Subject: NEMA 34 servo motor for our web shop

We sell motion parts online to small machine builders. We need our own brushless servo motor, rated 1.1 kW at 4000 rpm, and expect to sell 12,000 a year. It must give 2.6 N m continuously on a 250 mm square aluminium plate in 40 °C air, and 11.3 N m at peak. Our drive has a 640 V DC bus and an 11 A peak. It reads a single-turn absolute sine encoder (512 periods, 5 V) and a thermistor.

It has to fit existing machines: NEMA 34 pilot 73.025 +0/-0.05 mm, four M5 bolts on a 98.43 mm circle, and a 15.875 mm shaft 52.4 mm long with a 4.76 mm square key, 34.9 mm long, 17.92 mm over key and shaft. Belts pull 450 N across the middle of the shaft, and couplings push 180 N into it. Bearings should last 20,000 hours at full speed.

Behind the mounting face we have 165 mm with the plugs facing forward, and 140 mm of height including connectors. Motors stand side by side at 95 mm pitch. Customers use separate M23 power and signal cables, and must be able to lead them forward or back without opening the motor. Keep it under 4 kg and IP54.

Parcels get dropped, so the boxed motor must survive 0.8 m. Many returns are "runs backwards" complaints, so follow IEC 60034-8. Others have a dead encoder, which our bench must be able to change with hex keys.

We can pay about 230 euros each. The maker we have in mind is a normal motor factory. It has machining, grinding, plastics, presswork, sheet metal, welding, foundry work, winding and painting in house or nearby, and the usual suppliers of forgings, extrusions, electronics and catalogue parts.

The designer's answer:

**What the shaft has to carry**

1100 W at 4000 rpm (419 rad/s) is 2.6 N m, so the rating is consistent. The belt is harder on the mechanics. It pulls 26.2 mm in front of the mounting face. With bearing centres 12.5 and 107 mm behind that face, the span is 94.5 mm and the overhang 38.7 mm. The front bearing carries 450 × 133.2 / 94.5 = 634 N and the rear one 184 N.

The shaft is 15.875 mm, so a 17 mm bore bearing would go over it. A 6203 is rated near 9.6 kN and lasts (9.6/0.634)³ million turns, about 14,000 hours at 4000 rpm. That misses 20,000. A 6204, near 12.8 kN, gives about 34,000 hours. The rear bearing, a 6202, gives over 40,000 hours with the spring's 120 N included.

Bending is worst where the shaft steps down to 15.875 mm: 450 N × 24.2 mm over a section modulus of 393 mm³ is 28 MPa. The circlip groove's notch may raise its 21 MPa fivefold to 105 MPa; C45 endures about 200 MPa.

**Fitting everything into 165 mm**

The flange bolts need pockets for their heads. The pocket floors come within 37 mm of the axis and the stator's radius is 38.5 mm, so the iron can't begin until 34 mm behind the face. The front bearing uses that length. Then come 58 mm of iron, the connections and most of the rear bearing up to a joint at 111 mm, a 32.5 mm encoder room, and a cover 4.3 mm thick over its raised middle. The total is 147.8 mm.

This works only with short end turns. A distributed winding has heads of some 20 mm. One coil on each tooth stands out 8.3 mm. The longer heads would add about 23 mm and take the motor to 171 mm. So I use twelve teeth with single coils and ten magnet poles.

An iron shell would be cheap and stiff, but the aluminium castings weigh about 0.85 kg. In iron they would weigh 2.3 kg and take the motor to about 5 kg.

**Torque from an 11 A drive**

The bus allows 640/√2 = 453 V between lines. With 68 turns per tooth I estimate 80 V per 1000 rpm, or 320 V at rated speed. The rest is left for resistance and inductance. The same winding gives √3 × 80 V / 105 rad/s = 1.32 N m/A at low load, so 2.6 N m needs some 2 A before losses. At 11 A the iron saturates, and I expect only just over 11.3 N m.

Bare wire of 0.475 mm is 0.55 mm over its enamel. 68 turns take 20.6 mm² of the 24 mm² beside each tooth. The slots can be wound through their 2.8 mm mouths, so the lamination stays one closed ring and there are no segments to join.

The field alternates at 333 Hz. Thinner sheet would lose less, but 0.35 mm needs 166 laminations where 0.5 mm needs 116. The price decides for 0.5 mm M400-50A.

The rotor is a steel sleeve with ten flats and twenty glued magnets under a 0.3 mm glass band. At 4000 rpm a 6.7 g magnet pulls outward with about 23 N, or 0.07 MPa on its glue, which holds several MPa. The air gap is 0.6 mm all round.

**Holding the rotor still in a dropped parcel**

A spring at the rear takes up bearing play with 120 N. It can't locate the rotor as well: the 180 N push beats it, and so does a 13 g shock on the 0.95 kg rotor. The front bearing is therefore locked both ways. Its inner ring sits between a shaft collar and a circlip, its outer ring between a housing shoulder and a bevelled ring.

The bevelled ring must be reachable, so the rotor enters from the flange side. The 43.2 mm shoulder passes the 42 mm rotor and still stops the 47 mm bearing. With a 100 K rise the aluminium seat outgrows the bearing by about 0.05 mm, so retaining compound holds the outer ring. The rear bearing slides, because the shell also grows about 0.1 mm more than the shaft between the bearings.

**Three castings, two processes**

One main housing carries flange, pilot, front bearing and stator. An extruded tube would need a separate front end and another accurate joint. The flats are over 9 mm thick at their corners beside 3.3 mm walls, and the tie-screw threads lie in those corners. A pressure die tends to leave pores there, so this piece is gravity die cast in A356. The rear housing and cover are thinner and go into pressure dies in A380. At 12,000 a year the dies pay, and only fits, faces, ring grooves and holes are machined.

**Insulation and connections**

Aramid card 0.25 mm thick lines the slots, and PPS-GF40 mouldings carry the end turns and close the slot mouths. Hand-spliced coil ends would invite the crossed phases that cause "runs backwards" returns. Each coil instead ends on two fixed pins, and a four-layer board ring makes every link. U, V, W then turn the shaft clockwise, seen from its end. A finger on the front moulding lets the stator enter the housing at one angle only. Epoxy fills the space round the winding, carries heat to the shell and steadies the wires.

**Cables that leave either way**

Straight M23 sockets with cable plugs would need more than the 56 mm available above the 84 mm body. Bought angled connectors reach 42 mm. They sit side by side, 31 mm apart, inside the body's width. Each swivels from 11.5° inward to 205° outward while its neighbour faces forward, and both can be turned to the rear.

The phase leads, earth lead, encoder harness and thermistor pair come ready fitted to the connector heads. Their plugs pass a 15.6 mm grommet bore. The leads are not clamped between contact and plug, so the twist spreads along them.

**Assembly, and changing an encoder**

The wound stator is dropped into the heated housing and potted. The balanced rotor enters from the front and is locked. The rear housing follows on its dowel, then connectors, encoder and cover.

The encoder is a bought 36 mm unit on a 6 mm shaft stub, kept from turning by a thin spring plate. The bench removes four cover screws, one hub screw, two plate screws and a plug. Two more screws move the plate to the new encoder. Slots in the plate would leave the zero to be reset, which needs a DC supply to hold the rotor. So the encoder fits in one position only. The stub has a flat, square to a north pole, the plate's two posts stand 1.5 mm above the axis, and a peg on the encoder passes the one hole for it in the plate. A fixture lines the rotor's core up with the flat to 0.3° as it is shrunk on, and the encoder is ordered with its zero preset.

The plays between magnets, stub, encoder, plate and stator add up to 3° at worst. With five pole pairs that puts the current 15° out of step, which costs 3% of the torque.

**Check against the brief**

- Rated duty: to be tested. I estimate 124 to 147 °C in the winding, against 155 °C for the thermistor. An encoder at its worst angle needs 3.5% more current and adds up to 8 K, which leaves nothing at the upper end.
- Peak torque at 11 A: to be tested; the margin is small, and an encoder at its worst angle could use it up. I count 11 A as rms; as a crest value it gives 10.3 N m at most, a miss. The buyer has to say which. A longer stack is the remedy, for the heat too.
- Voltage: met by estimate. Of 453 V, 320 V and 28 V in the hot winding leave room for 30 mH per phase; slots and air gap give about 10 mH.
- Mounting, shaft and key: met at the brief's sizes, with the pilot drawn at 73.00 mm.
- Belt and push loads: met, 105 of 200 MPa at the shaft's worst notch. The push goes through the circlip, which holds some kilonewtons, and the bearing to a solid shoulder.
- Bearing life: fatigue life met at 34,000 hours. Grease life in a shell above 100 °C is to be worked out with its maker and tested.
- Length: met, 148 of 165 mm over the cover's screw heads. Height: met, 126 of 140 mm. Pitch: met, 84 of 95 mm wide with cables forward or back. A connector turned sideways reaches into the next motor's space, so it has to be turned before its cable goes on.
- Mass: met, 3.4 kg planned; my sum of the pieces runs to 3.6 kg.
- IP54: to be tested. The front relies on the bearing's own seal in an open recess, so liquid can stand there with the shaft up. If it leaks, a shaft seal must be added.
- Drop: to be tested. The connectors stand proud, so the packing, still to be designed, must carry the body.
- Encoder interface: met for 512 periods and 5 V; its data protocol and heat limit, and whether the drive reads the three PTC beads, have to be confirmed. Encoder exchange: met with hex keys and fresh thread locker, since the encoder fits in one position only and comes with its zero preset; its maker still has to say what that costs. Cable direction: met to the rear. Forward is to be laid out with the chosen plug, then tested, since plug and cable bend have only 86 mm before the mounting face. Rotation: met by the wiring, confirmed by a run test on each motor.
- Price: not costed; quotes are needed before release. Closed 0.5 mm laminations, die castings and catalogue bearings and connectors serve it; the encoder's flat, peg and preset zero add to it.

Three more weaknesses remain, of which I accept only the second. The shell gets hot enough to need a warning label, but a label doesn't stop a burn, so the motor's instructions, still unwritten, must tell machine builders to guard it where hands can reach, without shutting off its air. A burnt winding can't be repaired, because it is potted. The housing wall is only about 1.8 mm thick at the bolt pockets' floors. Their corner radius must grow from 5 to 8 mm, which makes it 3 mm.

design.py (build123d, millimetres) builds the pieces and their assembly, and ends with product, the parts list, where each made piece names the folder of its shop programs. Its other words: bodies: what moves as one, the first standing still; joins: how the copies of a body hold; joints: a tree, each at 0 in the pose drawn; holds_by: the pair that keeps a setting, or hand, or load; flexible: thin and springy; stops: copies that meet at the end of a range; cables: drawn only; order: each copy with the way it comes from, and how far; show: about six seconds of the product at work; stands: false if it is held, hung or bolted down; mounted: what a wall, door or bench holds; in_place: wound, tied or threaded where it sits; carries: the load of its use; yearly: how many are made in a year; spec: the ratings, loads, sizes and flows of such a product; drives: what moves each axis; tools: tool points with their payload. Part 1 of 2:

FILE: design.py
"""Brushless servo motor, NEMA 34: 1.1 kW at 4000 rpm, ten poles, twelve teeth, sine encoder, two swivelling M23 connectors.

The motor's pieces are built with z along the shaft, toward its tip, and y toward the connectors.
The connectors' pieces are built with z along the swivel and x toward the nose.
"""
from math import cos, hypot, radians, sin, sqrt, tan

from build123d import *


def polar(r, angle):
    return r * cos(radians(angle)), r * sin(radians(angle))


# Shell
FRAME = 84
HALF = FRAME / 2
FLAT = 24.5  # half the width of a flat
BARREL_R = 41.8
EDGE_R, ROOT_R = 1.5, 1
DRAFT, CORE_DRAFT = 1.5, 2  # degrees
LEAD_IN = 0.5

# Housing, z = 0 at the mounting face
HOUSING_L = 111
FLANGE_T, FLANGE_R, EDGE_BREAK = 8.8, 3.5, 0.3
PILOT_D, PILOT_H = 73, 2  # NEMA 34 pilot, 73.025 +0/-0.05
BOLT_SQUARE, BOLT_D = 69.6, 5.6  # NEMA 34 holes, 5.54 +0.3 on a 98.43 circle
POCKET_END, POCKET_R, RAMP_R = 30, 5, 4
STATOR_D, STACK_FRONT, STACK_L = 77, -34, 58
STACK_REAR = STACK_FRONT - STACK_L
ROOM_R, FRONT_WALL = 34.2, 4.5  # cored room in front of the stator
ROOM_BORE_R, ROOM_BORE_L, RECESS_R, RECESS_L = 35, 11, 36.6, 1.9  # bored for the front insulator
CLOCK_ANGLE, CLOCK_WAY_W = 300, 7  # the one keyway that lets the stator go home
HUB_R, HUB_END, SHOULDER_D = 28, -22.5, 43.2
RIB_T, RIB_END = 3, -19
FRONT_BORE, FRONT_OD, FRONT_W, FRONT_RACE = 20, 47, 14, 28.6  # ISO 15 bearing 6204-2RS C3, seals and lifetime grease for 150 C
FRONT_Z, BOND_GAP = -19.5, 0.02  # rear face of the front bearing, and room for retaining compound in its seat
BORE_RING_D, BORE_RING_T, BEVEL = 48.7, 1.75, 15  # bevelled ring for a 47 bore: it wedges 0.23 of end play out
BORE_GROOVE_D, BORE_GROOVE_W = 50.4, 1.6  # at its root
BEVEL_Z, BEVEL_DROP = FRONT_Z + FRONT_W + BORE_RING_T, (BORE_GROOVE_D - FRONT_OD) / 2 * tan(radians(BEVEL))
BORE_GROOVE_Z = BEVEL_Z - BEVEL_DROP - BORE_GROOVE_W  # the rear flank, which the ring stays clear of
TIE_X, TIE_Y = 38.1, 21.3
TIE_HOLES = [(sx * TIE_X, sy * TIE_Y) for sx, sy in ((1, 1), (-1, 1), (-1, -1), (1, -1))]
M3, M3_CORE, M3_CLEAR, M4, M4_CORE = 3, 2.5, 3.4, 4, 3.3
TIE_THREAD, TIE_DRILL = 8, 10
DOWEL_AT, DOWEL_D, DOWEL_L, DOWEL_IN, DOWEL_CLEAR = (17.5, 38.7), 3, 8, 5, 3.2  # half a turn round it fits into no coring

# Rear housing, z = 0 at its joint with the housing
REAR_L, EAR_T, EAR_DRAFT = 32.5, 3.4, 0.6
SIDE_FLAT = 17.5
PAD_HALF, PAD_FRONT, PAD_R = 30.3, -1.5, 2
SCOOP_X, SCOOP_END, SCOOP_R = 34.5, -19.5, 2.5
SPIGOT_D, SPIGOT_H, SPIGOT_BORE = STATOR_D - 0.04, 4.5, 69
CORD = 1.5  # O-rings of the shell
SHELL_SEAL_D, SPIGOT_GROOVE_D, SPIGOT_GROOVE_Z, GROOVE_W = 74, 74.6, 2.25, 2
REAR_BORE, REAR_OD, REAR_W, REAR_RACE = 15, 35, 11, 21.4  # ISO 15 bearing 6202-2RS C3, seals and lifetime grease for 150 C
REAR_HUB_R, REAR_HUB_FRONT, REAR_HUB_BACK, REAR_HOLE_D = 21, 9.5, -6.5, 22
SPRING_GAP, SLIDING_FIT = 2, 0.01  # H6 seat
SEAT_FLOOR = REAR_HUB_FRONT - REAR_W - SPRING_GAP
WALL_T, CAVITY_R, CAVITY_TOP = 3.5, 37, 34.2
WINDOW_R, WINDOW_ROOM = 27.5, (3.2, 4.2)  # ways for the stator's two headers: this much larger, across and along them
POST_R, POST_D, POST_Z, POST_THREAD, POST_DRILL = 29.5, 7, -9.5, 5.5, 7
POSTS = [polar(POST_R, a) for a in (3, 177)]  # both above the axis, so that the encoder goes on one way only
EARTH_AT, EARTH_D, EARTH_Z, EARTH_THREAD, EARTH_DRILL = (0, 27), 9, -11.5, 7.8, 9
CORINGS, CORING_D, CORING_L = [(-20.2, -38), (20.2, -38)], 4.4, 20  # cored into the corners of the bottom flat
PORT_X, PORT_Z, PORT_D = 15.5, -15.8, 18
PORT_SCREW_SQUARE, PORT_THREAD, PORT_DRILL = 20, 6, 6.8
GROMMET_T, GROMMET_BORE = 8, 15.6  # the plugs pass it, and the leads twist freely in it

# Cover, z = 0 at its joint with the rear housing
COVER_T, CROWN_H, CROWN_R, CROWN_TAB, CROWN_SLOPE = 2.8, 1.5, 41, 15, 25
COVER_HOLES = [(26.7, 33.2), (-26.7, 33.2), (-20.5, -38), (20.5, -38)]
COVER_THREAD, COVER_DRILL = 6, 7.5
COVER_WALL, LIP_R, LIP_T, LIP_H = 2.5, CAVITY_R - 0.2, 2, 2
COVER_GROOVE_D, COVER_GROOVE_DEPTH = 75.6, 1.15  # its inner wall stretches the O-ring by 2 %, so that it stays on

# Connectors, z = 0 on the pad
BASE_W, FOOT_H, BLOCK_H, COLLAR_H, SCALLOP_R = 25.6, 2.8, 10.3, 13.2, 3.1
NECK_R, ELBOW_R, ELBOW_AXIS = 13, 13.5, 27.2
TAIL_X, TAIL_HALF, TAIL_FOOT, RIDGE_TOP = -15.4, 3.5, 10.9, 42
SEAM_Z, SEAM_X, SEAM_GAP = 33.7, -5.5, 0.5
HEEL_HALF, HEEL_TOP = 5, 14.5
BARREL_END, NOSE_SEAL_X, THREAD_START, NOSE_END = 22, 26.2, 29, 40.5
FEEDBACK_TURNS, POWER_TURNS = 11, 7  # the power nose ends in a plain band
THREAD_D, THREAD_PITCH, NOSE_BORE = 23, 1, 20.4  # M23 x 1, drawn as rings
WAY_D, SWIVEL_D, SWIVEL_NECK_D, SWIVEL_STEP = 15.6, 20, 17.6, 7
INSERT_D, INSERT_BACK, INSERT_FACE = 18.6, 14, 30
CONTACT_BACK, CONTACT_TIP = 12.5, 39
LOCK_X, LOCK_SINK, LOCK_THREAD = -11.5, 3, 7
FLANGE_GROOVE_DEPTH, SWIVEL_SEAL_Z, SWIVEL_GROOVE_W, SLEEVE_Z = 0.9, 9.8, 1.6, 3
INSERT_KEY_W = 1.8
POWER_PINS = [(-5.2, -1.5), (0, -5.6), (5.2, -1.5), (0, 0.8)]  # U, V, W and earth, as y and z about the nose's axis
SPARE_PINS = [polar(6.2, a) for a in (32, 66, 114, 148)]  # for a brake, unused
SIGNAL_PINS = [(0, 0), *[polar(3.5, 18 + 72 * k) for k in range(5)], *[polar(6.6, 90 + 360 * (k + 0.5) / 11) for k in range(11)]]
SWING_IN, SWING_OUT = 11.5, 205  # until an elbow meets its neighbour; with that one turned away it goes 13 further in

# Stator; a tooth's pieces are built with x along the tooth, a slot's with x along the slot
# The laminations are stacked to height under pressure, within 0.5, so their count varies by a few
TEETH, STATOR_SHEET, STATOR_BORE, SHRINK_FIT = 12, 0.5, 43.2, 0.1
STATOR_SHEETS, HALF_PITCH = round(STACK_L / STATOR_SHEET), 180 / TEETH
STACK_MID = STACK_FRONT - STACK_L / 2
TOOTH_W, SHOE_X, YOKE_R, SLOT_GAP, SLOT_R, SEAM_D = 6.5, 23, 33.5, 2.8, 0.4, 2
PEG_R, PEG_HOLE, PEG_FIT, PEG_L = 34.8, 2, 0.04, 4
PEGS = [polar(PEG_R, a) for a in (0, 150, 210)]  # uneven, so that each insulator goes on one way only
LINER_T, LINER_R, LINER_OVER = 0.25, 0.25, 3  # 3 of creepage past each end of the stack
MOULD_DRAFT, BASE_R, BASE_T, RIM_T, FRONT_RIM_H, REAR_RIM_H = 0.6, 36.3, 1.5, 1.2, 10.5, 9.5
SADDLE_X, SADDLE_H, SADDLE_WALL, CHEEK_T, CHEEK_H, CHEEK_GAP = 23.2, 4, 1.2, 1, 7.5, 2.4
FINGER_X, FINGER_T, FINGER_W, FINGER_L, FINGER_LEAD = 34, 2, CLOCK_WAY_W - 0.8, 20, 6
GATE_FLAT = BASE_R - 0.6  # on the front insulator's base: the gate's stub, 0.5 at most, stays clear of the housing's recess
BLOCK_W, BLOCK_T, BLOCK_TOP, GUIDE_D, GUIDE_H = 3.2, 2.9, 6.5, 2, 13
PIN_R, PIN_D, PIN_L, PIN_IN, PIN_FIT = 35, 1.2, 8, 3, 0.008  # the pin's foot has a knurl of 1.35 that bites into its block; drawn plain
COIL_X, COIL_R, NEEDLE_WAY = 25.1, 33.1, 2  # the winding keeps 3 of creepage from the shoes, and leaves a way for a needle of 1.6
TURNS, COPPER_D, WIRE_D, COIL_OHMS = 68, 0.475, 0.55, 1  # the wire bare and over its enamel
WEDGE_W, WEDGE_T, WEDGE_H, WEB_T = 4.8, 0.9, 9.7, 1.3
BOARD_T, BOARD_R, BOARD_BORE_R = 1.6, 37.6, 22.3
BOARD_Z = STACK_REAR - REAR_RIM_H
BOARD_BACK = BOARD_Z - BOARD_T
PIN_TIP = STACK_REAR - BLOCK_TOP + PIN_IN - PIN_L
PIN_HOLE, GUIDE_HOLE, TAIL_OUT = 1.5, 2.2, 0.3
# Each phase's teeth in series, from its header pin to the star point, and the sense in which each is wound
# U, V, W in this order turn the shaft clockwise, seen from its end (IEC 60034-8)
PHASES = {"U": [(0, 1), (1, -1), (6, -1), (7, 1)], "V": [(10, -1), (11, 1), (4, 1), (5, -1)], "W": [(9, -1), (8, 1), (3, 1), (2, -1)]}
PTC_ANGLES, PTC_D, PTC_H, LOOM_R, LOOM_D = (195, 255, 315), 2.5, 4.8, 23.3, 1.4  # a bead between two coils of U, of W and of V
PTC_RISER_R, PTC_RISER_APART, PTC_WIRE_D = 23.6, 11, 0.6
# Headers: angle on the ring, size (across, along, high), diameter and places of the solder tails
POWER_HEADER = (300, (6.4, 13.8, 13), 1.2, [(-1.8, 4.2), (1.8, 0), (-1.8, -4.2)])
PTC_HEADER = (255, (5, 8, 10), PTC_WIRE_D, [(0, 1.5), (0, -1.5)])
HEADERS, TAIL_PLAY, PLUG_IN, PLUG_OUT = (POWER_HEADER, PTC_HEADER), 0.3, 7, 8
LEAD_D, PTC_LEAD_D = 1.8, 0.9
POT_END = -106  # covers the pins by 2 on the tallest stack

# Rotor
SHAFT_D, SHAFT_END, SHOULDER_Z = 15.875, 52.4, 2  # NEMA 34 shaft, 5/8 inch
KEY_W, KEY_L, OVER_KEY, KEYWAY_START = 4.76, 34.9, 17.92, 13.7  # ASME B17.1 key, 3/16 inch square
KEYWAY_FLOOR, KEY_FIT = OVER_KEY - SHAFT_D / 2 - KEY_W, 0.03  # keyway P9
CENTRE_D, STUB_CENTRE_D = 4, 3.6  # centre holes
JOURNAL_FIT = 0.01  # k5
CIRCLIP_D, CIRCLIP_T, CIRCLIP_GROOVE_W = 19, 1.2, 1.3  # DIN 471 ring for a 20 shaft
CIRCLIP_GROOVE_Z = FRONT_Z + FRONT_W - 0.05  # its rear flank lets the ring spring in
CORE_BORE, CORE_FIT = 23, 0.04  # shrunk on
COLLAR_D, CORE_SEAT_D, REAR_STEP_D, TAIL_D, STUB_D = 27.5, CORE_BORE + CORE_FIT, 19.4, 12, 6
RELIEF_W, RELIEF_DEPTH = 2, 0.25
CORE_FLATS, CORE_D, CORE_L = 35.4, 37.1, STACK_L + 0.4  # the plates bear on the core, not on the magnets
POLES, MAGNET_ROWS, MAGNET_OD, MAGNET_W, GLUE_T, BAND_T = 10, 2, 41.4, 11.3, 0.04, 0.3
MAGNET_L = STACK_L / MAGNET_ROWS
PLATE_T, BALANCE_R, BALANCE_D, BALANCE_HOLES = 2.5, 16, 3, 10
PLATE_BORE = CORE_BORE - 0.03  # tighter than the core, since brass outgrows the hot shaft; the front plate is shrunk on
COLLAR_END, CORE_END = STACK_FRONT + PLATE_T, STACK_FRONT - CORE_L
CORE_SEAT_END = CORE_END - PLATE_T - 1.5
REAR_Z = -HOUSING_L + REAR_HUB_FRONT - REAR_W  # rear face of the rear bearing

# Encoder, z = 0 at its front face
COUPLING_T, COUPLING_R, COUPLING_HOLE = 0.3, 21.5, 14
LEAF_W, LEAF_GAP, OUTER_LEAF_X, OUTER_LEAF_HALF, INNER_LEAF_HALF = 0.8, 1, 25, 12, 13
HORN_W, NECK_W, EYE_R, COUPLING_EAR = 4, 3, 2.6, (6.6, 11)
ENCODER_D, ENCODER_L, ENCODER_WALL, ENCODER_HUB_D, ENCODER_BOSS_H, ENCODER_SCREW_Y, M2_5 = 36, 15, 5.5, 10, 1, 13, 2.5
ENCODER_SCREWS = [(0, ENCODER_SCREW_Y), (0, -ENCODER_SCREW_Y)]
ENCODER_Z = -HOUSING_L + POST_Z - COUPLING_T - ENCODER_BOSS_H
HUB_FRONT, HUB_FLOOR, HUB_WEB, DISC_Z, DISC_D = 0.5, -6, 3.5, -12, 28
TAIL_END, STUB_END, STUB_THREAD, STUB_DRILL = ENCODER_Z + HUB_FRONT + 1, ENCODER_Z + HUB_FLOOR, 7.5, 9
STUB_FLAT, STUB_FLAT_FIT = 2.4, 0.02  # from the axis, square to a north pole
ENCODER_PEG, ENCODER_PEG_D = (12, 5), 1.6
SOCKET_AT, SOCKET_SIZE, PLUG_FIT, HARNESS_D = (-3, -11), (6, 11, 5), 0.04, 4.5
ENCODER_BACK = -ENCODER_L - BOARD_T

# Earth lug
LUG_T, LUG_L, LUG_BARREL_D, LUG_ANGLE, LOCK_WASHER_T = 0.8, 13, 3.4, -25, 0.5

# Labels; their print is left off
LABEL_T = 0.1
HEAT_LABEL, KNOCK_LABEL = (37, 2.2, -3), (25, 1.5, -5.7)  # side, corner radius, z of the base
RATING_LABEL, RATING_LABEL_Z = (60, 36), -62

AXIS_HEIGHT = HALF + LABEL_T
REAR_JOINT, COVER_JOINT = -HOUSING_L, -HOUSING_L - REAR_L


def shell_outline(side=FLAT, top=FLAT, barrel=True):
    """Section of the shell: four flats, with the barrel or a round root between them."""
    lean = tan(radians(DRAFT))
    root = sqrt(BARREL_R**2 - FLAT**2)
    with BuildSketch() as outline:
        Rectangle(FRAME, 2 * side)
        for half, up in ((top, 1), (FLAT, -1)):
            wide, narrow = half + lean * root, half - lean * (HALF - root)
            Polygon((-up * wide, 0), (up * wide, 0), (up * narrow, up * HALF), (-up * narrow, up * HALF), align=None)
        if barrel:
            Circle(BARREL_R)
        on_flat = lambda v: max(abs(v.X), abs(v.Y)) > HALF - 0.01
        roots = outline.vertices().filter_by(lambda v: not on_flat(v))
        corners = outline.vertices().filter_by(lambda v: on_flat(v) and (top == FLAT or v.Y < HALF - 0.01))
        fillet(roots, ROOT_R if barrel else POCKET_R)
        fillet(corners, EDGE_R)
    return outline.sketch


def drilled(points, z, way, d, depth, top_d=0, top_depth=0, point=True):
    """Blind holes from the plane at z, along +z or -z: the drill and its point, and a tapped or reamed length at the top."""
    tip = depth + point * d / 2 / tan(radians(59))
    top = [(d / 2, top_depth), (top_d / 2, top_depth), (top_d / 2, 0)] if top_d else [(d / 2, 0)]
    hole = turned([(r, way * along) for r, along in [(0, 0), (0, tip), (d / 2, depth), *top]])
    return [Pos(x, y, z) * hole for x, y in points]


def housing_skin():
    """The housing's outside as one solid."""
    with BuildPart() as skin:
        extrude(shell_outline(barrel=False), amount=-HOUSING_L)
        with BuildSketch(Plane.XZ) as barrel:
            Polygon((0, -HOUSING_L), (BARREL_R, -HOUSING_L), (BARREL_R, -POCKET_END - 1.5), (BARREL_R - 8, -POCKET_END + 2), (0, -POCKET_END + 2), align=None)
            fillet(barrel.vertices().group_by(Axis.X)[-1].sort_by(Axis.Y)[-1], RAMP_R)
        revolve(axis=Axis.Z)
        in_relief = lambda p: FLAT - 1 < min(abs(p.X), abs(p.Y)) and max(abs(p.X), abs(p.Y)) < HALF - 3
        fillet(skin.edges().filter_by(lambda e: in_relief(e @ 0.5) and -HOUSING_L < (e @ 0.5).Z < -POCKET_END - 10), ROOT_R)
        with BuildPart() as flange:
            with BuildSketch():
                RectangleRounded(FRAME, FRAME, FLANGE_R)
            extrude(amount=-2 * FLANGE_T)
            rim, middle = (FLANGE_T + (BOLT_SQUARE / 2 - y) * tan(radians(1)) for y in (HALF, 0))
            with BuildSketch(Plane.YZ):
                Polygon((-HALF, 0), (-HALF, -rim), (0, -middle), (HALF, -rim), (HALF, 0), align=None)
            extrude(amount=HALF, both=True, mode=Mode.INTERSECT)
            fillet(flange.edges().filter_by(lambda e: (e @ 0.5).Z < 1 - FLANGE_T and abs((e @ 0.5).Y) > 1), 0.8)
        behind_flange = lambda p: abs(p.Z + FLANGE_T) < 0.3 and min(abs(p.X), abs(p.Y)) < FLAT + 2 and max(abs(p.X), abs(p.Y)) < HALF - 3
        fillet(skin.edges().filter_by(lambda e: behind_flange(e @ 0.5)), 1.2)
    return skin.part


def turned(points, axis=Axis.Z):
    """A solid of revolution from its half section: (radius, z) about Z, or (x, radius) about X."""
    with BuildPart() as solid:
        with BuildSketch(Plane.XZ):
            Polygon(*points, align=None)
        revolve(axis=axis)
    return solid.part


def front_room():
    """The cored room in front of the stator: round, with one keyway, about the ribbed bearing hub."""
    with BuildPart() as room:
        for z in (STACK_FRONT, -FRONT_WALL):
            inset = (z - STACK_FRONT) * tan(radians(DRAFT))
            with BuildSketch(Plane.XY.offset(z).rotated((0, 0, CLOCK_ANGLE))) as section:
                Rectangle(HALF, CLOCK_WAY_W - 2 * inset, align=(Align.MIN, Align.CENTER))
                Circle(RECESS_R - inset, mode=Mode.INTERSECT)
                Circle(ROOM_R - inset)
                fillet(section.vertices().filter_by(lambda v: v.X > 0 and abs(v.Y) > 1), ROOT_R)
        loft(ruled=True)
        with BuildSketch(Plane.XY.offset(HUB_END)):
            Circle(HUB_R)
        extrude(amount=-HUB_END, taper=-DRAFT, mode=Mode.SUBTRACT)
        for angle in (0, 90):
            with BuildSketch(Plane.XY.offset(RIB_END)):
                Rectangle(FRAME, RIB_T, rotation=angle)
            extrude(amount=-RIB_END, taper=-DRAFT, mode=Mode.SUBTRACT)
        fillet(room.edges().group_by(Axis.Z)[-1], ROOT_R)
    return room.part


def stator_steps():
    """(radius, z) of the bored steps that take the front insulator, up to the stack's ledge."""
    end, recess = STACK_FRONT + ROOM_BORE_L, STACK_FRONT + RECESS_L
    return [(ROOM_BORE_R, end), (ROOM_BORE_R, recess), (RECESS_R, recess), (RECESS_R, STACK_FRONT)]


def make_housing():
    seat, bore, groove, steps = (FRONT_OD + BOND_GAP) / 2, STATOR_D / 2, BORE_GROOVE_D / 2, stator_steps()
    with BuildPart() as housing:
        add(housing_skin())
        chamfer(housing.edges().group_by(Axis.Z)[-1], EDGE_BREAK)
        add(turned([(0, 0), (PILOT_D / 2, 0), (PILOT_D / 2, PILOT_H - EDGE_BREAK), (PILOT_D / 2 - EDGE_BREAK, PILOT_H), (0, PILOT_H)]))
        add(front_room(), mode=Mode.SUBTRACT)
        # Bearing seat with its bevelled ring groove, the way for the rotor, and the stator bore
        add(turned([(0, PILOT_H), (seat + LEAD_IN, PILOT_H), (seat, PILOT_H - LEAD_IN), (seat, BEVEL_Z), (groove, BEVEL_Z - BEVEL_DROP),
                    (groove, BORE_GROOVE_Z), (seat, BORE_GROOVE_Z), (seat, FRONT_Z), (SHOULDER_D / 2, FRONT_Z), (SHOULDER_D / 2, steps[0][1]),
                    *steps, (bore + RELIEF_DEPTH, STACK_FRONT), (bore + RELIEF_DEPTH, STACK_FRONT - RELIEF_W),
                    (bore, STACK_FRONT - RELIEF_W), (bore, 1 - HOUSING_L), (bore + LEAD_IN, -HOUSING_L), (0, -HOUSING_L)]), mode=Mode.SUBTRACT)
        with Locations(Plane.XY), GridLocations(BOLT_SQUARE, BOLT_SQUARE, 2, 2):
            CounterSinkHole(BOLT_D / 2, BOLT_D / 2 + EDGE_BREAK, FLANGE_T + 1, counter_sink_angle=90)
        add(drilled(TIE_HOLES, -HOUSING_L, 1, M3_CORE, TIE_DRILL, M3, TIE_THREAD), mode=Mode.SUBTRACT)
        add(drilled([DOWEL_AT], -HOUSING_L, 1, DOWEL_D - 0.2, DOWEL_IN + 1, DOWEL_D - 0.02, DOWEL_IN), mode=Mode.SUBTRACT)
    return housing.part


def pad_outline():
    """Section of the rear housing and of the cover: narrow side flats, and the connector pad on top."""
    return shell_outline(SIDE_FLAT, PAD_HALF)


def rear_skin():
    """The rear housing's outside as one solid."""
    with BuildPart() as skin:
        extrude(shell_outline(SIDE_FLAT), amount=-REAR_L)
        # The pad ends in round corners just short of the joint
        with BuildPart():
            with BuildSketch(Plane.XZ.offset(-HALF)):
                with Locations((0, PAD_FRONT)):
                    RectangleRounded(2 * PAD_HALF - 0.3, 2 * REAR_L, PAD_R, align=(Align.CENTER, Align.MAX))
            extrude(amount=HALF - FLAT, taper=-DRAFT)
            extrude(pad_outline(), amount=-REAR_L, mode=Mode.INTERSECT)
        extrude(shell_outline(), amount=-EAR_T - 0.05)
        # Scoops behind the ears take the tie screws
        with BuildPart(mode=Mode.SUBTRACT) as scoops:
            with BuildSketch(Plane.XZ.offset(-SIDE_FLAT)) as floor:
                with Locations((SCOOP_X, SCOOP_END)):
                    Rectangle(HALF, REAR_L, align=Align.MIN)
                fillet(floor.vertices().group_by(Axis.X)[0].sort_by(Axis.Y)[0], SCOOP_R + 0.5)
            extrude(amount=-FLAT / 2, taper=-DRAFT)
            fillet(scoops.edges().group_by(Axis.Y)[0].filter_by(lambda e: (e @ 0.5).X < FRAME - FLAT and (e @ 0.5).Z < 0), SCOOP_R)
            split(bisect_by=Plane((0, TIE_Y, -EAR_T)).rotated((EAR_DRAFT, 0, 0)), keep=Keep.BOTTOM)
            fillet(scoops.faces().sort_by(Axis.Z)[-1].edges().filter_by(lambda e: (e @ 0.5).X < FRAME - FLAT and (e @ 0.5).Y < FLAT + 2), 0.6)
            mirror(about=Plane.YZ)
            mirror(about=Plane.XZ)
    return skin.part


def cavity_outline(r=CAVITY_R):
    with BuildSketch() as outline:
        Circle(r)
        split(bisect_by=Plane.XZ.offset(CAVITY_R - CAVITY_TOP - r), keep=Keep.TOP)
        fillet(outline.vertices().group_by(Axis.Y)[-1], 5)
    return outline.sketch


def rear_room(stock=0):
    """The cored room for encoder and leads, with its two windows; stock is left on the posts."""
    with BuildPart() as room:
        with BuildSketch(Plane.XY.offset(-REAR_L)):
            add(cavity_outline())
        extrude(amount=REAR_L - WALL_T, taper=DRAFT)
        for points, d, top in (([(0, 0)], 2 * REAR_HUB_R, REAR_HUB_BACK), (POSTS, POST_D, POST_Z - stock), ([EARTH_AT], EARTH_D, EARTH_Z - stock)):
            with BuildSketch(Plane.XY.offset(top)):
                with Locations(*points):
                    Circle(d / 2)
            extrude(amount=-top, taper=-CORE_DRAFT, mode=Mode.SUBTRACT)
        fillet(room.edges().group_by(Axis.Z)[-1], 0.5)
        for angle, (across, along, _), *_ in HEADERS:
            with BuildSketch(Plane.XY.offset(-WALL_T)):
                with PolarLocations(WINDOW_R, 1, angle):
                    RectangleRounded(across + WINDOW_ROOM[0], along + WINDOW_ROOM[1], 2.5)
            extrude(amount=WALL_T + 1, taper=2 * DRAFT)
    return room.part


def port_ways():
    """The two cored ways from the pad into the room."""
    with BuildPart() as ways:
        with BuildSketch(Plane.XZ.offset(-HALF)):
            with Locations((PORT_X, PORT_Z), (-PORT_X, PORT_Z)):
                Circle(PORT_D / 2)
        extrude(amount=HALF - FLAT + 1, taper=CORE_DRAFT)
    return ways.part


def spigot_and_hub(spigot_r=SPIGOT_D / 2, stock=0):
    """The spigot, the bearing hub and the four ribs between them, on the front of the bearing wall."""
    lean = tan(radians(CORE_DRAFT))
    with BuildPart() as front:
        add(turned([(SPIGOT_BORE / 2 - lean * SPIGOT_H, 0), (spigot_r + stock / 2, 0), (spigot_r, SPIGOT_H + stock), (SPIGOT_BORE / 2 + lean * stock, SPIGOT_H + stock)]))
        add(turned([(0, 0), (REAR_HUB_R + lean * REAR_HUB_FRONT, 0), (REAR_HUB_R - lean * stock, REAR_HUB_FRONT + stock), (0, REAR_HUB_FRONT + stock)]))
        for angle in (0, 90):
            with BuildSketch(Plane.XY.offset(SPIGOT_H - 1)):
                Rectangle(SPIGOT_BORE + 2, RIB_T, rotation=angle)
            extrude(amount=1 - SPIGOT_H, taper=-CORE_DRAFT)
    return front.part


def corings():
    """Cored holes that thin the corners of the bottom flat."""
    with BuildPart() as holes:
        with BuildSketch():
            with Locations(*CORINGS):
                Circle(CORING_D / 2)
        extrude(amount=-CORING_L, taper=DRAFT)
    return holes.part


def port_screws():
    """x and z of the eight screws in the pad."""
    half = PORT_SCREW_SQUARE / 2
    return [(x + dx, PORT_Z + dz) for x in (-PORT_X, PORT_X) for dx, dz in ((-half, -half), (half, -half), (half, half), (-half, half))]


def make_rear_housing():
    spigot, seat = SPIGOT_D / 2, (REAR_OD + SLIDING_FIT) / 2
    low, high = SPIGOT_GROOVE_Z - GROOVE_W / 2, SPIGOT_GROOVE_Z + GROOVE_W / 2
    with BuildPart() as rear:
        add(rear_skin())
        add(rear_room(), mode=Mode.SUBTRACT)
        add(port_ways(), mode=Mode.SUBTRACT)
        add(corings(), mode=Mode.SUBTRACT)
        add(spigot_and_hub())
        # O-ring groove and lead-in of the spigot
        add(turned([(SPIGOT_GROOVE_D / 2, low), (spigot + 1, low), (spigot + 1, high), (SPIGOT_GROOVE_D / 2, high)]), mode=Mode.SUBTRACT)
        add(turned([(spigot - LEAD_IN, SPIGOT_H), (spigot, SPIGOT_H - LEAD_IN), (spigot, SPIGOT_H)]), mode=Mode.SUBTRACT)
        # Sliding seat of the rear bearing, and the way for the shaft
        add(turned([(0, REAR_HUB_FRONT), (seat + LEAD_IN, REAR_HUB_FRONT), (seat, REAR_HUB_FRONT - LEAD_IN), (seat, SEAT_FLOOR),
                    (REAR_HOLE_D / 2, SEAT_FLOOR), (REAR_HOLE_D / 2, REAR_HUB_BACK), (0, REAR_HUB_BACK)]), mode=Mode.SUBTRACT)
        with Locations(*TIE_HOLES):
            Hole(M3_CLEAR / 2, EAR_T)
        add(drilled([DOWEL_AT], 0, -1, DOWEL_CLEAR, DOWEL_L - DOWEL_IN + 1), mode=Mode.SUBTRACT)
        add(drilled(COVER_HOLES, -REAR_L, 1, M3_CORE, COVER_DRILL, M3, COVER_THREAD), mode=Mode.SUBTRACT)
        add(drilled(POSTS, POST_Z, 1, M3_CORE, POST_DRILL, M3, POST_THREAD), mode=Mode.SUBTRACT)
        add(drilled([EARTH_AT], EARTH_Z, 1, M4_CORE, EARTH_DRILL, M4, EARTH_THREAD, point=False), mode=Mode.SUBTRACT)
        add([Plane.XZ * hole for hole in drilled(port_screws(), -HALF, 1, M3_CORE, PORT_DRILL, M3, PORT_THREAD, point=False)], mode=Mode.SUBTRACT)
    return rear.part


def cover_groove():
    """The cast groove for the cover's O-ring."""
    wide, narrow = GROOVE_W / 2 + 0.1, GROOVE_W / 2 - 0.05
    r = COVER_GROOVE_D / 2 + narrow
    return turned([(r - wide, 1), (r - narrow, -COVER_GROOVE_DEPTH), (r + narrow, -COVER_GROOVE_DEPTH), (r + wide, 1)])


def cover_body():
    """The cover without its screw holes."""
    with BuildPart() as cover:
        extrude(pad_outline(), amount=-COVER_T)
        fillet(cover.edges().group_by(Axis.Z)[0], 0.6)
        # The raised middle, with a tab toward each side and a notch round each screw head
        with BuildPart():
            with BuildSketch(Plane.XY.offset(-COVER_T)):
                Circle(CROWN_R)
            extrude(amount=-CROWN_H, taper=CROWN_SLOPE)
            with BuildSketch(Plane.XY.offset(-COVER_T)):
                RectangleRounded(FRAME - 1.4, 2 * CROWN_TAB, EDGE_R)
            extrude(amount=-CROWN_H, taper=CROWN_SLOPE / 2)
            with BuildSketch(Plane.XY.offset(-COVER_T)):
                with Locations(*COVER_HOLES):
                    Circle(3.2)
            extrude(amount=-CROWN_H, taper=-CROWN_SLOPE, mode=Mode.SUBTRACT)
        # The lip that locates it, open where the pad's wall comes down
        add(turned([(0, 0), (LIP_R, 0), (LIP_R, LIP_H - LEAD_IN), (LIP_R - LEAD_IN, LIP_H), (0, LIP_H)]))
        with Locations((0, CAVITY_TOP - 3, 0)):
            Box(FRAME, FLAT, LIP_H, align=(Align.CENTER, Align.MIN, Align.MIN), mode=Mode.SUBTRACT)
        floor = COVER_WALL - COVER_T - CROWN_H
        add(turned([(0, LIP_H), (LIP_R - LIP_T + 0.2, LIP_H), (LIP_R - LIP_T, floor + 0.8), (LIP_R - LIP_T - 0.8, floor), (0, floor)]), mode=Mode.SUBTRACT)
        add(cover_groove(), mode=Mode.SUBTRACT)
    return cover.part


def make_cover():
    with BuildPart() as cover:
        add(cover_body())
        with Locations(*COVER_HOLES):
            Hole(M3_CLEAR / 2)
    return cover.part


def slot_outline(inset=0):
    """Corners of a slot, from one shoe's tip round to the other's."""
    half, y, r, x = radians(HALF_PITCH), TOOTH_W / 2 + inset, YOKE_R - inset, SHOE_X + inset
    corner = Vector(sqrt(r**2 - y**2), -y).rotate(Axis.Z, HALF_PITCH)
    side = [(x, SLOT_GAP / 2), (x, x * tan(half) - y / cos(half)), (corner.X, corner.Y)]
    return [*[(x, -y) for x, y in side], (r, 0), *side[::-1]]


def slot_punch():
    """A slot with its mouth, which runs on into the bore."""
    mouth = STATOR_BORE / 2 - 2
    with BuildSketch() as slot:
        Polygon((mouth, -SLOT_GAP / 2), *slot_outline(), (mouth, SLOT_GAP / 2), align=None)
        fillet(slot.vertices().filter_by(lambda v: v.X > mouth + 1 and abs(v.Y) > 1), SLOT_R)
    return slot.sketch


def stator_section():
    """Twelve teeth, with a groove for a weld seam behind each."""
    slot = slot_punch()
    with BuildSketch() as section:
        Circle((STATOR_D + SHRINK_FIT) / 2)
        Circle(STATOR_BORE / 2, mode=Mode.SUBTRACT)
        with PolarLocations(0, TEETH, HALF_PITCH):
            add(slot, mode=Mode.SUBTRACT)
        with PolarLocations(STATOR_D / 2, TEETH):
            Circle(SEAM_D / 2, mode=Mode.SUBTRACT)
    return section.sketch


def make_stator_lamination():
    with BuildPart() as lamination:
        with BuildSketch():
            add(stator_section())
            with Locations(*PEGS):
                Circle(PEG_HOLE / 2, mode=Mode.SUBTRACT)
        extrude(amount=STATOR_SHEET)
    return lamination.part


def make_slot_liner():
    """Lines the whole slot, from lip to lip; z = 0 at its middle."""
    with BuildPart() as liner:
        for inset, mode in ((0, Mode.ADD), (LINER_T, Mode.SUBTRACT)):
            with BuildSketch() as section:
                Polygon(*slot_outline(inset)[1:-1], align=None)
                fillet(section.vertices(), LINER_R + LINER_T - inset)
            extrude(amount=STACK_L / 2 + LINER_OVER, both=True, mode=mode)
        with Locations((SHOE_X, 0)):
            Box(4 * LINER_T, SLOT_GAP, 2 * STACK_L, mode=Mode.SUBTRACT)
    return liner.part


def make_slot_wedge():
    """Its foot shuts the slot's mouth behind the liner's lips, and its web parts the two coils; x along the slot, z toward the yoke."""
    length, top = STACK_L + 2 * LINER_OVER, WEB_T / 2 - (WEDGE_H - WEDGE_T) * tan(radians(MOULD_DRAFT))
    with BuildPart() as wedge:
        with BuildSketch(Plane.YZ):
            Rectangle(WEDGE_W, WEDGE_T, align=(Align.CENTER, Align.MIN))
            Polygon((-WEB_T / 2, WEDGE_T), (WEB_T / 2, WEDGE_T), (top, WEDGE_H), (-top, WEDGE_H), align=None)
        extrude(amount=length / 2, both=True)
        # The web's ends lean, to lead it in between the coils
        with BuildSketch(Plane.XZ):
            Rectangle(length, WEDGE_T, align=(Align.CENTER, Align.MIN))
            with Locations((0, WEDGE_T)):
                Trapezoid(length, WEDGE_H, 85, align=(Align.CENTER, Align.MIN))
        extrude(amount=WEDGE_W, both=True, mode=Mode.INTERSECT)
    return wedge.part


def tooth_half(x, gap):
    """Half the width at x of what stands on a tooth and leaves this gap to its neighbour."""
    return x * tan(radians(HALF_PITCH)) - gap / 2 / cos(radians(HALF_PITCH))


def insulator_body(rim_h):
    """A base on the yoke, a rim behind the end turns, and on each tooth a saddle and an inner cheek; z = 0 on the stack."""
    lean, rim = tan(radians(MOULD_DRAFT)), YOKE_R + RIM_T
    with BuildPart() as saddle:
        # Its top overhangs the liners' ends, and holds them in the slots
        with BuildSketch(Plane.YZ.offset(SADDLE_X)) as section:
            Rectangle(TOOTH_W + 2 * LINER_T, SADDLE_H, align=(Align.CENTER, Align.MIN))
            fillet(section.vertices().group_by(Axis.Y)[-1], SADDLE_H - LINER_OVER)
            Rectangle(2 * TOOTH_W, LINER_OVER, align=(Align.CENTER, Align.MIN), mode=Mode.SUBTRACT)
            Rectangle(TOOTH_W, LINER_OVER, align=(Align.CENTER, Align.MIN))
        extrude(amount=YOKE_R + RIM_T / 2 - SADDLE_X)
        with BuildSketch(Plane.XY.offset(LINER_OVER)):
            Polygon(*[(x, side * tooth_half(x, CHEEK_GAP)) for x, side in ((COIL_X - CHEEK_T, -1), (COIL_X, -1), (COIL_X, 1), (COIL_X - CHEEK_T, 1))], align=None)
        extrude(amount=CHEEK_H - LINER_OVER, taper=MOULD_DRAFT)
    with BuildPart() as body:
        add(turned([(YOKE_R, 0), (BASE_R, 0), (BASE_R, BASE_T), (rim, BASE_T), (rim - lean * (rim_h - BASE_T), rim_h),
                    (YOKE_R + lean * (rim_h - LINER_OVER), rim_h), (YOKE_R, LINER_OVER)]))
        with PolarLocations(0, TEETH):
            add(saddle.part)
    return body.part


def front_insulator_body():
    """Its finger finds the housing's keyway well before the stack reaches its ledge."""
    lean = tan(radians(DRAFT))
    with BuildPart() as finger:
        for z, width in ((0, FINGER_W), (FINGER_L - FINGER_LEAD, FINGER_W), (FINGER_L, FINGER_W / 2)):
            with BuildSketch(Plane.XY.offset(z)):
                with Locations((FINGER_X + lean * z / 2, 0)):
                    RectangleRounded(FINGER_T - 1.5 * lean * z, width - 2 * lean * z, 0.5, align=(Align.MIN, Align.CENTER))
        loft(ruled=True)
    with BuildPart() as body:
        add(insulator_body(FRONT_RIM_H))
        split(bisect_by=Plane.XZ.offset(-GATE_FLAT), keep=Keep.TOP)
        add(finger.part, rotation=(0, 0, CLOCK_ANGLE))
    return body.part


def rear_insulator_body():
    """It has a block for each terminal pin, under a notch in the rim, and a guide post that clocks the interconnect ring."""
    with BuildPart() as block:
        for z in (0, BLOCK_TOP):
            inset = z * tan(radians(MOULD_DRAFT))
            with BuildSketch(Plane.XY.offset(z)):
                with Locations((PIN_R, 0)):
                    RectangleRounded(BLOCK_T - 2 * inset, BLOCK_W - 2 * inset, 0.5)
        loft(ruled=True)
    with BuildPart() as notch:
        with BuildSketch(Plane.XY.offset(REAR_RIM_H)):
            with Locations((YOKE_R, 0)):
                Rectangle(4 * RIM_T, BLOCK_W + 0.2)
        extrude(amount=BLOCK_TOP - REAR_RIM_H, taper=2 * MOULD_DRAFT)
    with BuildPart() as body:
        add(insulator_body(REAR_RIM_H))
        with PolarLocations(0, 2 * TEETH, HALF_PITCH / 2):
            add(block.part)
            add(notch.part, mode=Mode.SUBTRACT)
        top = GUIDE_D / 2 - (GUIDE_H - REAR_RIM_H) * tan(radians(MOULD_DRAFT))
        add(Pos(PIN_R, 0) * turned([(0, 0), (GUIDE_D / 2 + 0.1, 0), (top, GUIDE_H - LEAD_IN), (top - LEAD_IN, GUIDE_H), (0, GUIDE_H)]))
    return body.part


def with_pegs_and_corings(body):
    """An insulator's underside: three pegs for the stack, and a coring in each saddle."""
    r = (PEG_HOLE + PEG_FIT) / 2
    with BuildPart() as insulator:
        add(body)
        with Locations(*PEGS):
            add(turned([(0, 0), (0, -PEG_L), (r - 0.3, -PEG_L), (r, 1 - PEG_L), (r, 0)]))
        with BuildSketch():
            with PolarLocations((SADDLE_X + YOKE_R) / 2, TEETH):
                RectangleRounded(YOKE_R - SADDLE_X - 2 * SADDLE_WALL, TOOTH_W - 2 * SADDLE_WALL, 0.5)
        extrude(amount=SADDLE_H - SADDLE_WALL, taper=DRAFT, mode=Mode.SUBTRACT)
    return insulator.part


def make_front_insulator():
    return with_pegs_and_corings(front_insulator_body())


def make_rear_insulator():
    with BuildPart() as insulator:
        add(with_pegs_and_corings(rear_insulator_body()))
        with Locations(*[(x, y, BLOCK_TOP) for x, y in pin_places()]):
            Hole((PIN_D - PIN_FIT) / 2, PIN_IN)
    return insulator.part


def coil_body(start=COIL_X, r=COIL_R):
    """The turns of one tooth: they lie deeper toward the yoke, where the slot is wider."""
    with BuildPart() as body:
        for x in (start, r + 1):
            half = tooth_half(x, NEEDLE_WAY)
            depth = half - TOOTH_W / 2 - LINER_T
            with BuildSketch(Plane.YZ.offset(x)):
                RectangleRounded(2 * half, STACK_L + 2 * (SADDLE_H + depth), depth + SADDLE_H - LINER_OVER)
        loft(ruled=True)
        Cylinder(r, 2 * STACK_L, rotation=(0, 0, 180), mode=Mode.INTERSECT)
    return body.part


def coil_ends():
    """Start and finish of the wire, each led through its notch in the rim and wrapped round its terminal pin."""
    with BuildPart() as ends:
        with Locations((0, 0, -STACK_L / 2 - BLOCK_TOP - WIRE_D)), PolarLocations(PIN_R, 2, -HALF_PITCH / 2, 2 * HALF_PITCH):
            Cylinder(PIN_D / 2 + WIRE_D, 2 * WIRE_D)
            Cylinder(WIRE_D / 2, PIN_R - COIL_R + 1, rotation=(0, -90, 0), align=(Align.CENTER, Align.CENTER, Align.MIN))
    return ends.part


def make_coil():
    with BuildPart() as coil:
        add(coil_body())
        with BuildSketch(Plane.YZ.offset(SHOE_X)):
            RectangleRounded(TOOTH_W + 2 * LINER_T, STACK_L + 2 * SADDLE_H, SADDLE_H - LINER_OVER)
        extrude(amount=YOKE_R - SHOE_X, mode=Mode.SUBTRACT)
        add(coil_ends())
        with Locations(*pin_places()[:2]):
            Hole(PIN_D / 2)
    return coil.part


def make_terminal_pin():
    with BuildPart() as pin:
        Cylinder(PIN_D / 2, PIN_L, align=(Align.CENTER, Align.CENTER, Align.MIN))
        chamfer(pin.edges().filter_by(GeomType.CIRCLE), 0.15)
    return pin.part


def pin_places():
    """The two pins of each tooth, in the motor's x and y."""
    return [polar(PIN_R, (k - 0.5) * HALF_PITCH) for k in range(2 * TEETH)]


def header_place(header):
    """On the ring's back, with z pointing away from it."""
    return Rot(0, 0, header[0]) * Pos(WINDOW_R, 0, BOARD_BACK) * FLIP


def tail_places(header):
    return [tuple((header_place(header) * Pos(*tail)).position)[:2] for tail in header[3]]


def riser_places():
    """Where the thermistor's two leads enter the ring."""
    return [polar(PTC_RISER_R, PTC_HEADER[0] + side * PTC_RISER_APART / 2) for side in (-1, 1)]


def make_interconnect():
    """Four-layer ring that puts the coils in series and in star, and carries both headers."""
    holes = [(pin_places(), PIN_HOLE), ([(PIN_R, 0)], GUIDE_HOLE), (riser_places(), PTC_WIRE_D + TAIL_PLAY), *[(tail_places(h), h[2] + TAIL_PLAY) for h in HEADERS]]
    with BuildPart() as board:
        with BuildSketch():
            Circle(BOARD_R)
            Circle(BOARD_BORE_R, mode=Mode.SUBTRACT)
            for points, d in holes:
                with Locations(*points):
                    Circle(d / 2, mode=Mode.SUBTRACT)
        extrude(amount=BOARD_T)
    return board.part


def header_body(header):
    _, size, tail_d, tails = header
    with BuildPart() as body:
        Box(*size, align=(Align.CENTER, Align.CENTER, Align.MIN))
        with Locations(*tails):
            Cylinder(tail_d / 2, BOARD_T + TAIL_OUT, align=(Align.CENTER, Align.CENTER, Align.MAX))
    return body.part


def make_plug(header, less=0):
    """A keyed plug; its socket is a little less."""
    # Contacts and latch are left off
    across, along, high = header[1]
    with BuildPart() as plug:
        with Locations((0, 0, high)):
            Box(across - 2 - less, along - 2 - less, PLUG_IN, align=(Align.CENTER, Align.CENTER, Align.MAX))
            chamfer(plug.edges().group_by(Axis.Z)[0], LEAD_IN)
            Box(across - 0.4, along - 0.4, PLUG_OUT, align=(Align.CENTER, Align.CENTER, Align.MIN))
            with Locations((across / 2 - 1, along / 8)):
                Box(1, 1.2, PLUG_IN - 1, align=(Align.CENTER, Align.CENTER, Align.MAX))
    return plug.part


def make_header(header):
    with BuildPart() as socket:
        add(header_body(header))
        add(make_plug(header, PLUG_FIT), mode=Mode.SUBTRACT)
    return socket.part


def make_thermistor():
    """Three sleeved beads in series, each pinched between two cheeks and lying on the end turns of two coils; z = 0 on the stack."""
    tail = LOOM_R - LOOM_D / 2 - 0.2
    with BuildPart() as bead:
        add(turned([(tail, 0), (tail, PTC_D / 2), (COIL_R - LEAD_IN, PTC_D / 2), (COIL_R, PTC_D / 2 - LEAD_IN), (COIL_R, 0)], Axis.X))
    with BuildPart() as chain:
        with BuildSketch(Plane.XZ.rotated((0, 0, PTC_ANGLES[0]))):
            with Locations((LOOM_R, -PTC_H)):
                Circle(LOOM_D / 2)
        revolve(axis=Axis.Z, revolution_arc=PTC_ANGLES[-1] - PTC_ANGLES[0])
        for angle in PTC_ANGLES:
            with Locations((0, 0, -PTC_H)):
                add(bead.part, rotation=(0, 0, angle))
        with BuildSketch(Plane.XY.offset(-PTC_H)):
            with Locations(*riser_places()):
                Circle(PTC_WIRE_D / 2)
        extrude(amount=PTC_H - REAR_RIM_H - BOARD_T - TAIL_OUT)
    return chain.part

def make_potting():
    """Resin, drawn in by vacuum, that fills the housing round the winding; a mandrel keeps the bore clear."""
    # The thin films in the slots are left off
    with BuildPart() as wound_tooth:
        with Locations((0, 0, STACK_MID)):
            add(coil_body(COIL_X - CHEEK_T / 2, YOKE_R + RIM_T / 4))
            add(coil_ends())
        with BuildSketch(Plane.XY.offset(STACK_MID).rotated((0, 0, HALF_PITCH))):
            with Locations((SHOE_X - 0.1, 0)):
                Rectangle(YOKE_R + RIM_T / 4 - SHOE_X, TOOTH_W, align=(Align.MIN, Align.CENTER))
        extrude(amount=STACK_L / 2 + LINER_OVER + 0.05, both=True)
    steps = stator_steps()
    with BuildPart() as resin:
        add(front_room())
        add(turned([(0, steps[0][1]), *steps, (STATOR_D / 2, STACK_FRONT), (STATOR_D / 2, POT_END), (0, POT_END)]))
        Cylinder(STATOR_BORE / 2, 2 * HOUSING_L + 2, mode=Mode.SUBTRACT)
        with BuildSketch(Plane.XY.offset(STACK_REAR)):
            add(stator_section())
        extrude(amount=STACK_L, mode=Mode.SUBTRACT)
        with PolarLocations(0, TEETH):
            add(wound_tooth.part, mode=Mode.SUBTRACT)
        add([FRONT_FACE * front_insulator_body(), REAR_FACE * rear_insulator_body()], mode=Mode.SUBTRACT)
        add(turned([(BOARD_BORE_R, BOARD_Z), (BOARD_BORE_R, BOARD_BACK), (BOARD_R, BOARD_BACK), (BOARD_R, BOARD_Z)]), mode=Mode.SUBTRACT)
        with Locations(*[(x, y, PIN_TIP) for x, y in pin_places()]):
            Cylinder(PIN_D / 2, PIN_L - PIN_IN, align=(Align.CENTER, Align.CENTER, Align.MIN), mode=Mode.SUBTRACT)
        add([Pos(0, 0, STACK_REAR) * make_thermistor(), *[header_place(header) * header_body(header) for header in HEADERS]], mode=Mode.SUBTRACT)
    return resin.part


def shaft_steps():
    """(diameter, front z, rear z) of each step, from the tip."""
    return [(SHAFT_D, SHAFT_END, SHOULDER_Z), (FRONT_BORE + JOURNAL_FIT, SHOULDER_Z, FRONT_Z), (COLLAR_D, FRONT_Z, COLLAR_END),
            (CORE_SEAT_D, COLLAR_END, CORE_SEAT_END), (REAR_STEP_D, CORE_SEAT_END, REAR_Z + REAR_W), (REAR_BORE + JOURNAL_FIT, REAR_Z + REAR_W, REAR_Z),
            (TAIL_D, REAR_Z, TAIL_END), (STUB_D - 0.01, TAIL_END, STUB_END)]


def shaft_grooves():
    """(root diameter, rear z, width): the circlip's groove, and the reliefs for the grinding wheel."""
    relief = lambda d, z: (d - 2 * RELIEF_DEPTH, z, RELIEF_W)
    return [(CIRCLIP_D, CIRCLIP_GROOVE_Z, CIRCLIP_GROOVE_W), relief(FRONT_BORE, FRONT_Z), relief(REAR_BORE, REAR_Z + REAR_W - RELIEF_W)]


def make_shaft():
    steps = shaft_steps()
    with BuildPart() as shaft:
        add(turned([(0, SHAFT_END), *[(d / 2, z) for d, front, rear in steps for z in (front, rear)], (0, STUB_END)]))
        corners = [(d, front) for d, front, rear in steps[:3]] + [(d, rear) for d, front, rear in steps[2:]]
        chamfer(shaft.edges().filter_by(GeomType.CIRCLE).filter_by(lambda e: any(abs(e.radius - d / 2) + abs(e.arc_center.Z - z) < 0.001 for d, z in corners)), LEAD_IN)
        for d, z, width in shaft_grooves():
            add(turned([(d / 2, z), (COLLAR_D, z), (COLLAR_D, z + width), (d / 2, z + width)]), mode=Mode.SUBTRACT)
        # The open keyway
        with BuildSketch(Plane.XZ.offset(-KEYWAY_FLOOR)):
            with Locations((0, SHAFT_END)):
                SlotOverall(2 * (SHAFT_END - KEYWAY_START), KEY_W - KEY_FIT, rotation=90)
        extrude(amount=-KEY_W, mode=Mode.SUBTRACT)
        for d, z, way in ((CENTRE_D, SHAFT_END, -1), (STUB_CENTRE_D, STUB_END, 1)):
            add(turned([(0, z), (0, z + way * d / 2 / tan(radians(30))), (d / 2, z)]), mode=Mode.SUBTRACT)
        add(drilled([(0, 0)], STUB_END, 1, M3_CORE, STUB_DRILL, M3, STUB_THREAD), mode=Mode.SUBTRACT)
        # The stub's flat, which sets the encoder's angle to the magnets
        with Locations((STUB_FLAT, 0, TAIL_END - 0.5)):
            Box(STUB_D, 2 * STUB_D, 2 * STUB_D, align=(Align.MIN, Align.CENTER, Align.MAX), mode=Mode.SUBTRACT)
    return shaft.part


def make_key():
    with BuildPart() as key:
        Box(KEY_W, KEY_W, KEY_L, align=(Align.CENTER, Align.MIN, Align.MAX))
        chamfer(key.edges(), 0.2)
    return key.part


def make_rotor_core():
    """A steel sleeve with a flat for each pole, which seats its magnets within half a degree."""
    r = CORE_BORE / 2
    with BuildPart() as core:
        add(turned([(r + LEAD_IN, 0), (CORE_D / 2, 0), (CORE_D / 2, CORE_L), (r + LEAD_IN, CORE_L), (r, CORE_L - LEAD_IN), (r, LEAD_IN)]))
        with BuildSketch():
            RegularPolygon(CORE_FLATS / 2, POLES, major_radius=False, rotation=180 / POLES)
        extrude(amount=CORE_L, mode=Mode.INTERSECT)
    return core.part


def make_balancing_plate():
    """Its holes take the balancing putty."""
    with BuildPart() as plate:
        Cylinder(MAGNET_OD / 2, PLATE_T, align=(Align.CENTER, Align.CENTER, Align.MIN))
        with Locations((0, 0, PLATE_T)):
            CounterSinkHole(PLATE_BORE / 2, CORE_BORE / 2 + LEAD_IN, counter_sink_angle=90)
        with PolarLocations(BALANCE_R, BALANCE_HOLES):
            Hole(BALANCE_D / 2)
    return plate.part


def make_magnet():
    with BuildPart() as magnet:
        with BuildSketch():
            Circle(MAGNET_OD / 2)
            with Locations((CORE_FLATS / 2 + GLUE_T, 0)):
                Rectangle(MAGNET_OD, MAGNET_W, align=(Align.MIN, Align.CENTER), mode=Mode.INTERSECT)
        extrude(amount=MAGNET_L)
    return magnet.part


def make_band():
    with BuildPart() as band:
        with BuildSketch():
            Circle(MAGNET_OD / 2 + BAND_T)
            Circle(MAGNET_OD / 2, mode=Mode.SUBTRACT)
        extrude(amount=STACK_L)
    return band.part


def ball_row(race, width, play=0):
    """A bearing's balls."""
    radius = 0.28 * width
    with BuildPart() as row:
        with Locations((0, 0, width / 2)):
            Torus(race / 2 + 0.65 * radius, radius + play)
    return row.part


def make_inner_ring(bore, race, width):
    r, edge = bore / 2, 0.3
    with BuildPart() as ring:
        add(turned([(r + edge, 0), (race / 2, 0), (race / 2, width), (r + edge, width), (r, width - edge), (r, edge)]))
        add(ball_row(race, width, 0.02), mode=Mode.SUBTRACT)
    return ring.part


def make_outer_ring(outside, race, width):
    """The outer ring, with its balls and two seals."""
    r, gap, land, edge, seal = outside / 2, race / 2 + 0.05, outside * 0.42, 0.3, 1.3
    with BuildPart() as ring:
        add(turned([(gap, edge), (land, edge), (land, 0), (r - edge, 0), (r, edge), (r, width - edge), (r - edge, width), (land, width), (land, width - edge), (gap, width - edge),
                    (gap, width - seal), (land, width - seal), (land, seal), (gap, seal)]))
        add(ball_row(race, width))
    return ring.part


def make_bore_ring():
    """Its bevel springs out along the groove's, and so clamps the bearing against its shoulder."""
    r, out = FRONT_OD / 2, 2
    with BuildPart() as ring:
        with BuildSketch():
            Circle(BORE_RING_D / 2)
            with Locations((0, 1)):
                Circle(BORE_RING_D / 2 - 3.4, mode=Mode.SUBTRACT)
            lugs = [polar(BORE_RING_D / 2 - 4, 90 + side * 20) for side in (1, -1)]
            Polygon((0, 0), polar(FRONT_OD, 70), polar(FRONT_OD, 110), align=None, mode=Mode.SUBTRACT)
            with Locations(*lugs):
                Circle(2.7)
                Circle(1.25, mode=Mode.SUBTRACT)
        extrude(amount=BORE_RING_T)
        add(turned([(r, BORE_RING_T), (r + out, BORE_RING_T - out * tan(radians(BEVEL))), (r + out, BORE_RING_T)]), mode=Mode.SUBTRACT)
    return ring.part


def make_circlip():
    with BuildPart() as ring:
        with BuildSketch():
            with Locations((0, -0.6)):
                Circle(CIRCLIP_D / 2 + 2)
            with Locations(*[polar(CIRCLIP_D / 2 + 2, 90 + side * 15) for side in (1, -1)]):
                Circle(2.1)
                Circle(1, mode=Mode.SUBTRACT)
            Circle(CIRCLIP_D / 2, mode=Mode.SUBTRACT)
            Rectangle(2, CIRCLIP_D, align=(Align.CENTER, Align.MIN), mode=Mode.SUBTRACT)
        extrude(amount=CIRCLIP_T)
    return ring.part


def make_wave_spring():
    """Three waves, 3.9 high when free, that press the rear bearing's outer ring with 120 N, and 100 N at the widest gap."""
    strip, waves = 0.5, 3
    rise = (SPRING_GAP + 0.2 - strip) / 2  # drawn only 0.2 into the bearing
    with BuildPart() as spring:
        rims = [Edge.make_spline([Vector(*polar(r, a), rise * (1 + cos(radians(waves * a)))) for a in range(0, 360, 10)], periodic=True) for r in (REAR_OD / 2 - 3.3, REAR_OD / 2 - 0.3)]
        add(Solid.extrude(Face.make_surface_from_curves(*rims), (0, 0, strip)))
    return spring.part


def make_o_ring(bore, cord):
    with BuildPart() as ring:
        Torus((bore + cord) / 2, cord / 2)
    return ring.part


def make_grommet():
    """A tapered lining for the way in the pad, drawn 0.15 into it, with a bell mouth at each end; z = 0 on the pad."""
    r, bore, lean = PORT_D / 2 + 0.15, GROMMET_BORE / 2, tan(radians(CORE_DRAFT))
    return turned([(bore + LEAD_IN, 0), (r, 0), (r - lean * GROMMET_T, -GROMMET_T), (bore + LEAD_IN, -GROMMET_T), (bore, 1 - GROMMET_T), (bore, -1)])


def make_dowel():
    with BuildPart() as dowel:
        Cylinder(DOWEL_D / 2, DOWEL_L, align=(Align.CENTER, Align.CENTER, Align.MIN))
        chamfer(dowel.edges().filter_by(GeomType.CIRCLE), 0.3)
    return dowel.part


def make_screw(d, length, head_d, head_h, key, button=False):
    """A socket screw with a cylindrical or a button head."""
    with BuildPart() as screw:
        with BuildSketch(Plane.XZ):
            with BuildLine():
                rim = (head_d / 2, 0.15 * head_h if button else head_h - 0.3)
                top = (0.6 * key if button else head_d / 2 - 0.3, head_h)
                Polyline(top, (0, head_h), (0, -length), (0.38 * d, -length), (d / 2, 0.12 * d - length), (d / 2, 0), (head_d / 2, 0), rim)
                RadiusArc(rim, top, -0.55 * head_d if button else -0.31)
            make_face()
        revolve(axis=Axis.Z)
        with BuildSketch(Plane.XY.offset(head_h)):
            RegularPolygon(key / 2, 6, major_radius=False)
        extrude(amount=-0.6 * head_h, mode=Mode.SUBTRACT)
    return screw.part


def make_lock_washer():
    with BuildPart() as washer:
        with BuildSketch():
            Circle(4)
            Circle(2.15, mode=Mode.SUBTRACT)
            with PolarLocations(4, 8):
                Rectangle(1.8, 1.2, mode=Mode.SUBTRACT)
        extrude(amount=LOCK_WASHER_T)
    return washer.part


def make_earth_lug():
    with BuildPart() as lug:
        with BuildSketch():
            Circle(4)
            Rectangle(LUG_BARREL_D - 0.4, LUG_L - 4, align=(Align.CENTER, Align.MIN))
            Circle(2.15, mode=Mode.SUBTRACT)
        extrude(amount=LUG_T)
        with BuildSketch(Plane.XZ.offset(-LUG_L)):
            with Locations((0, LUG_BARREL_D / 2)):
                Circle(LUG_BARREL_D / 2)
        extrude(amount=6)
    return lug.part
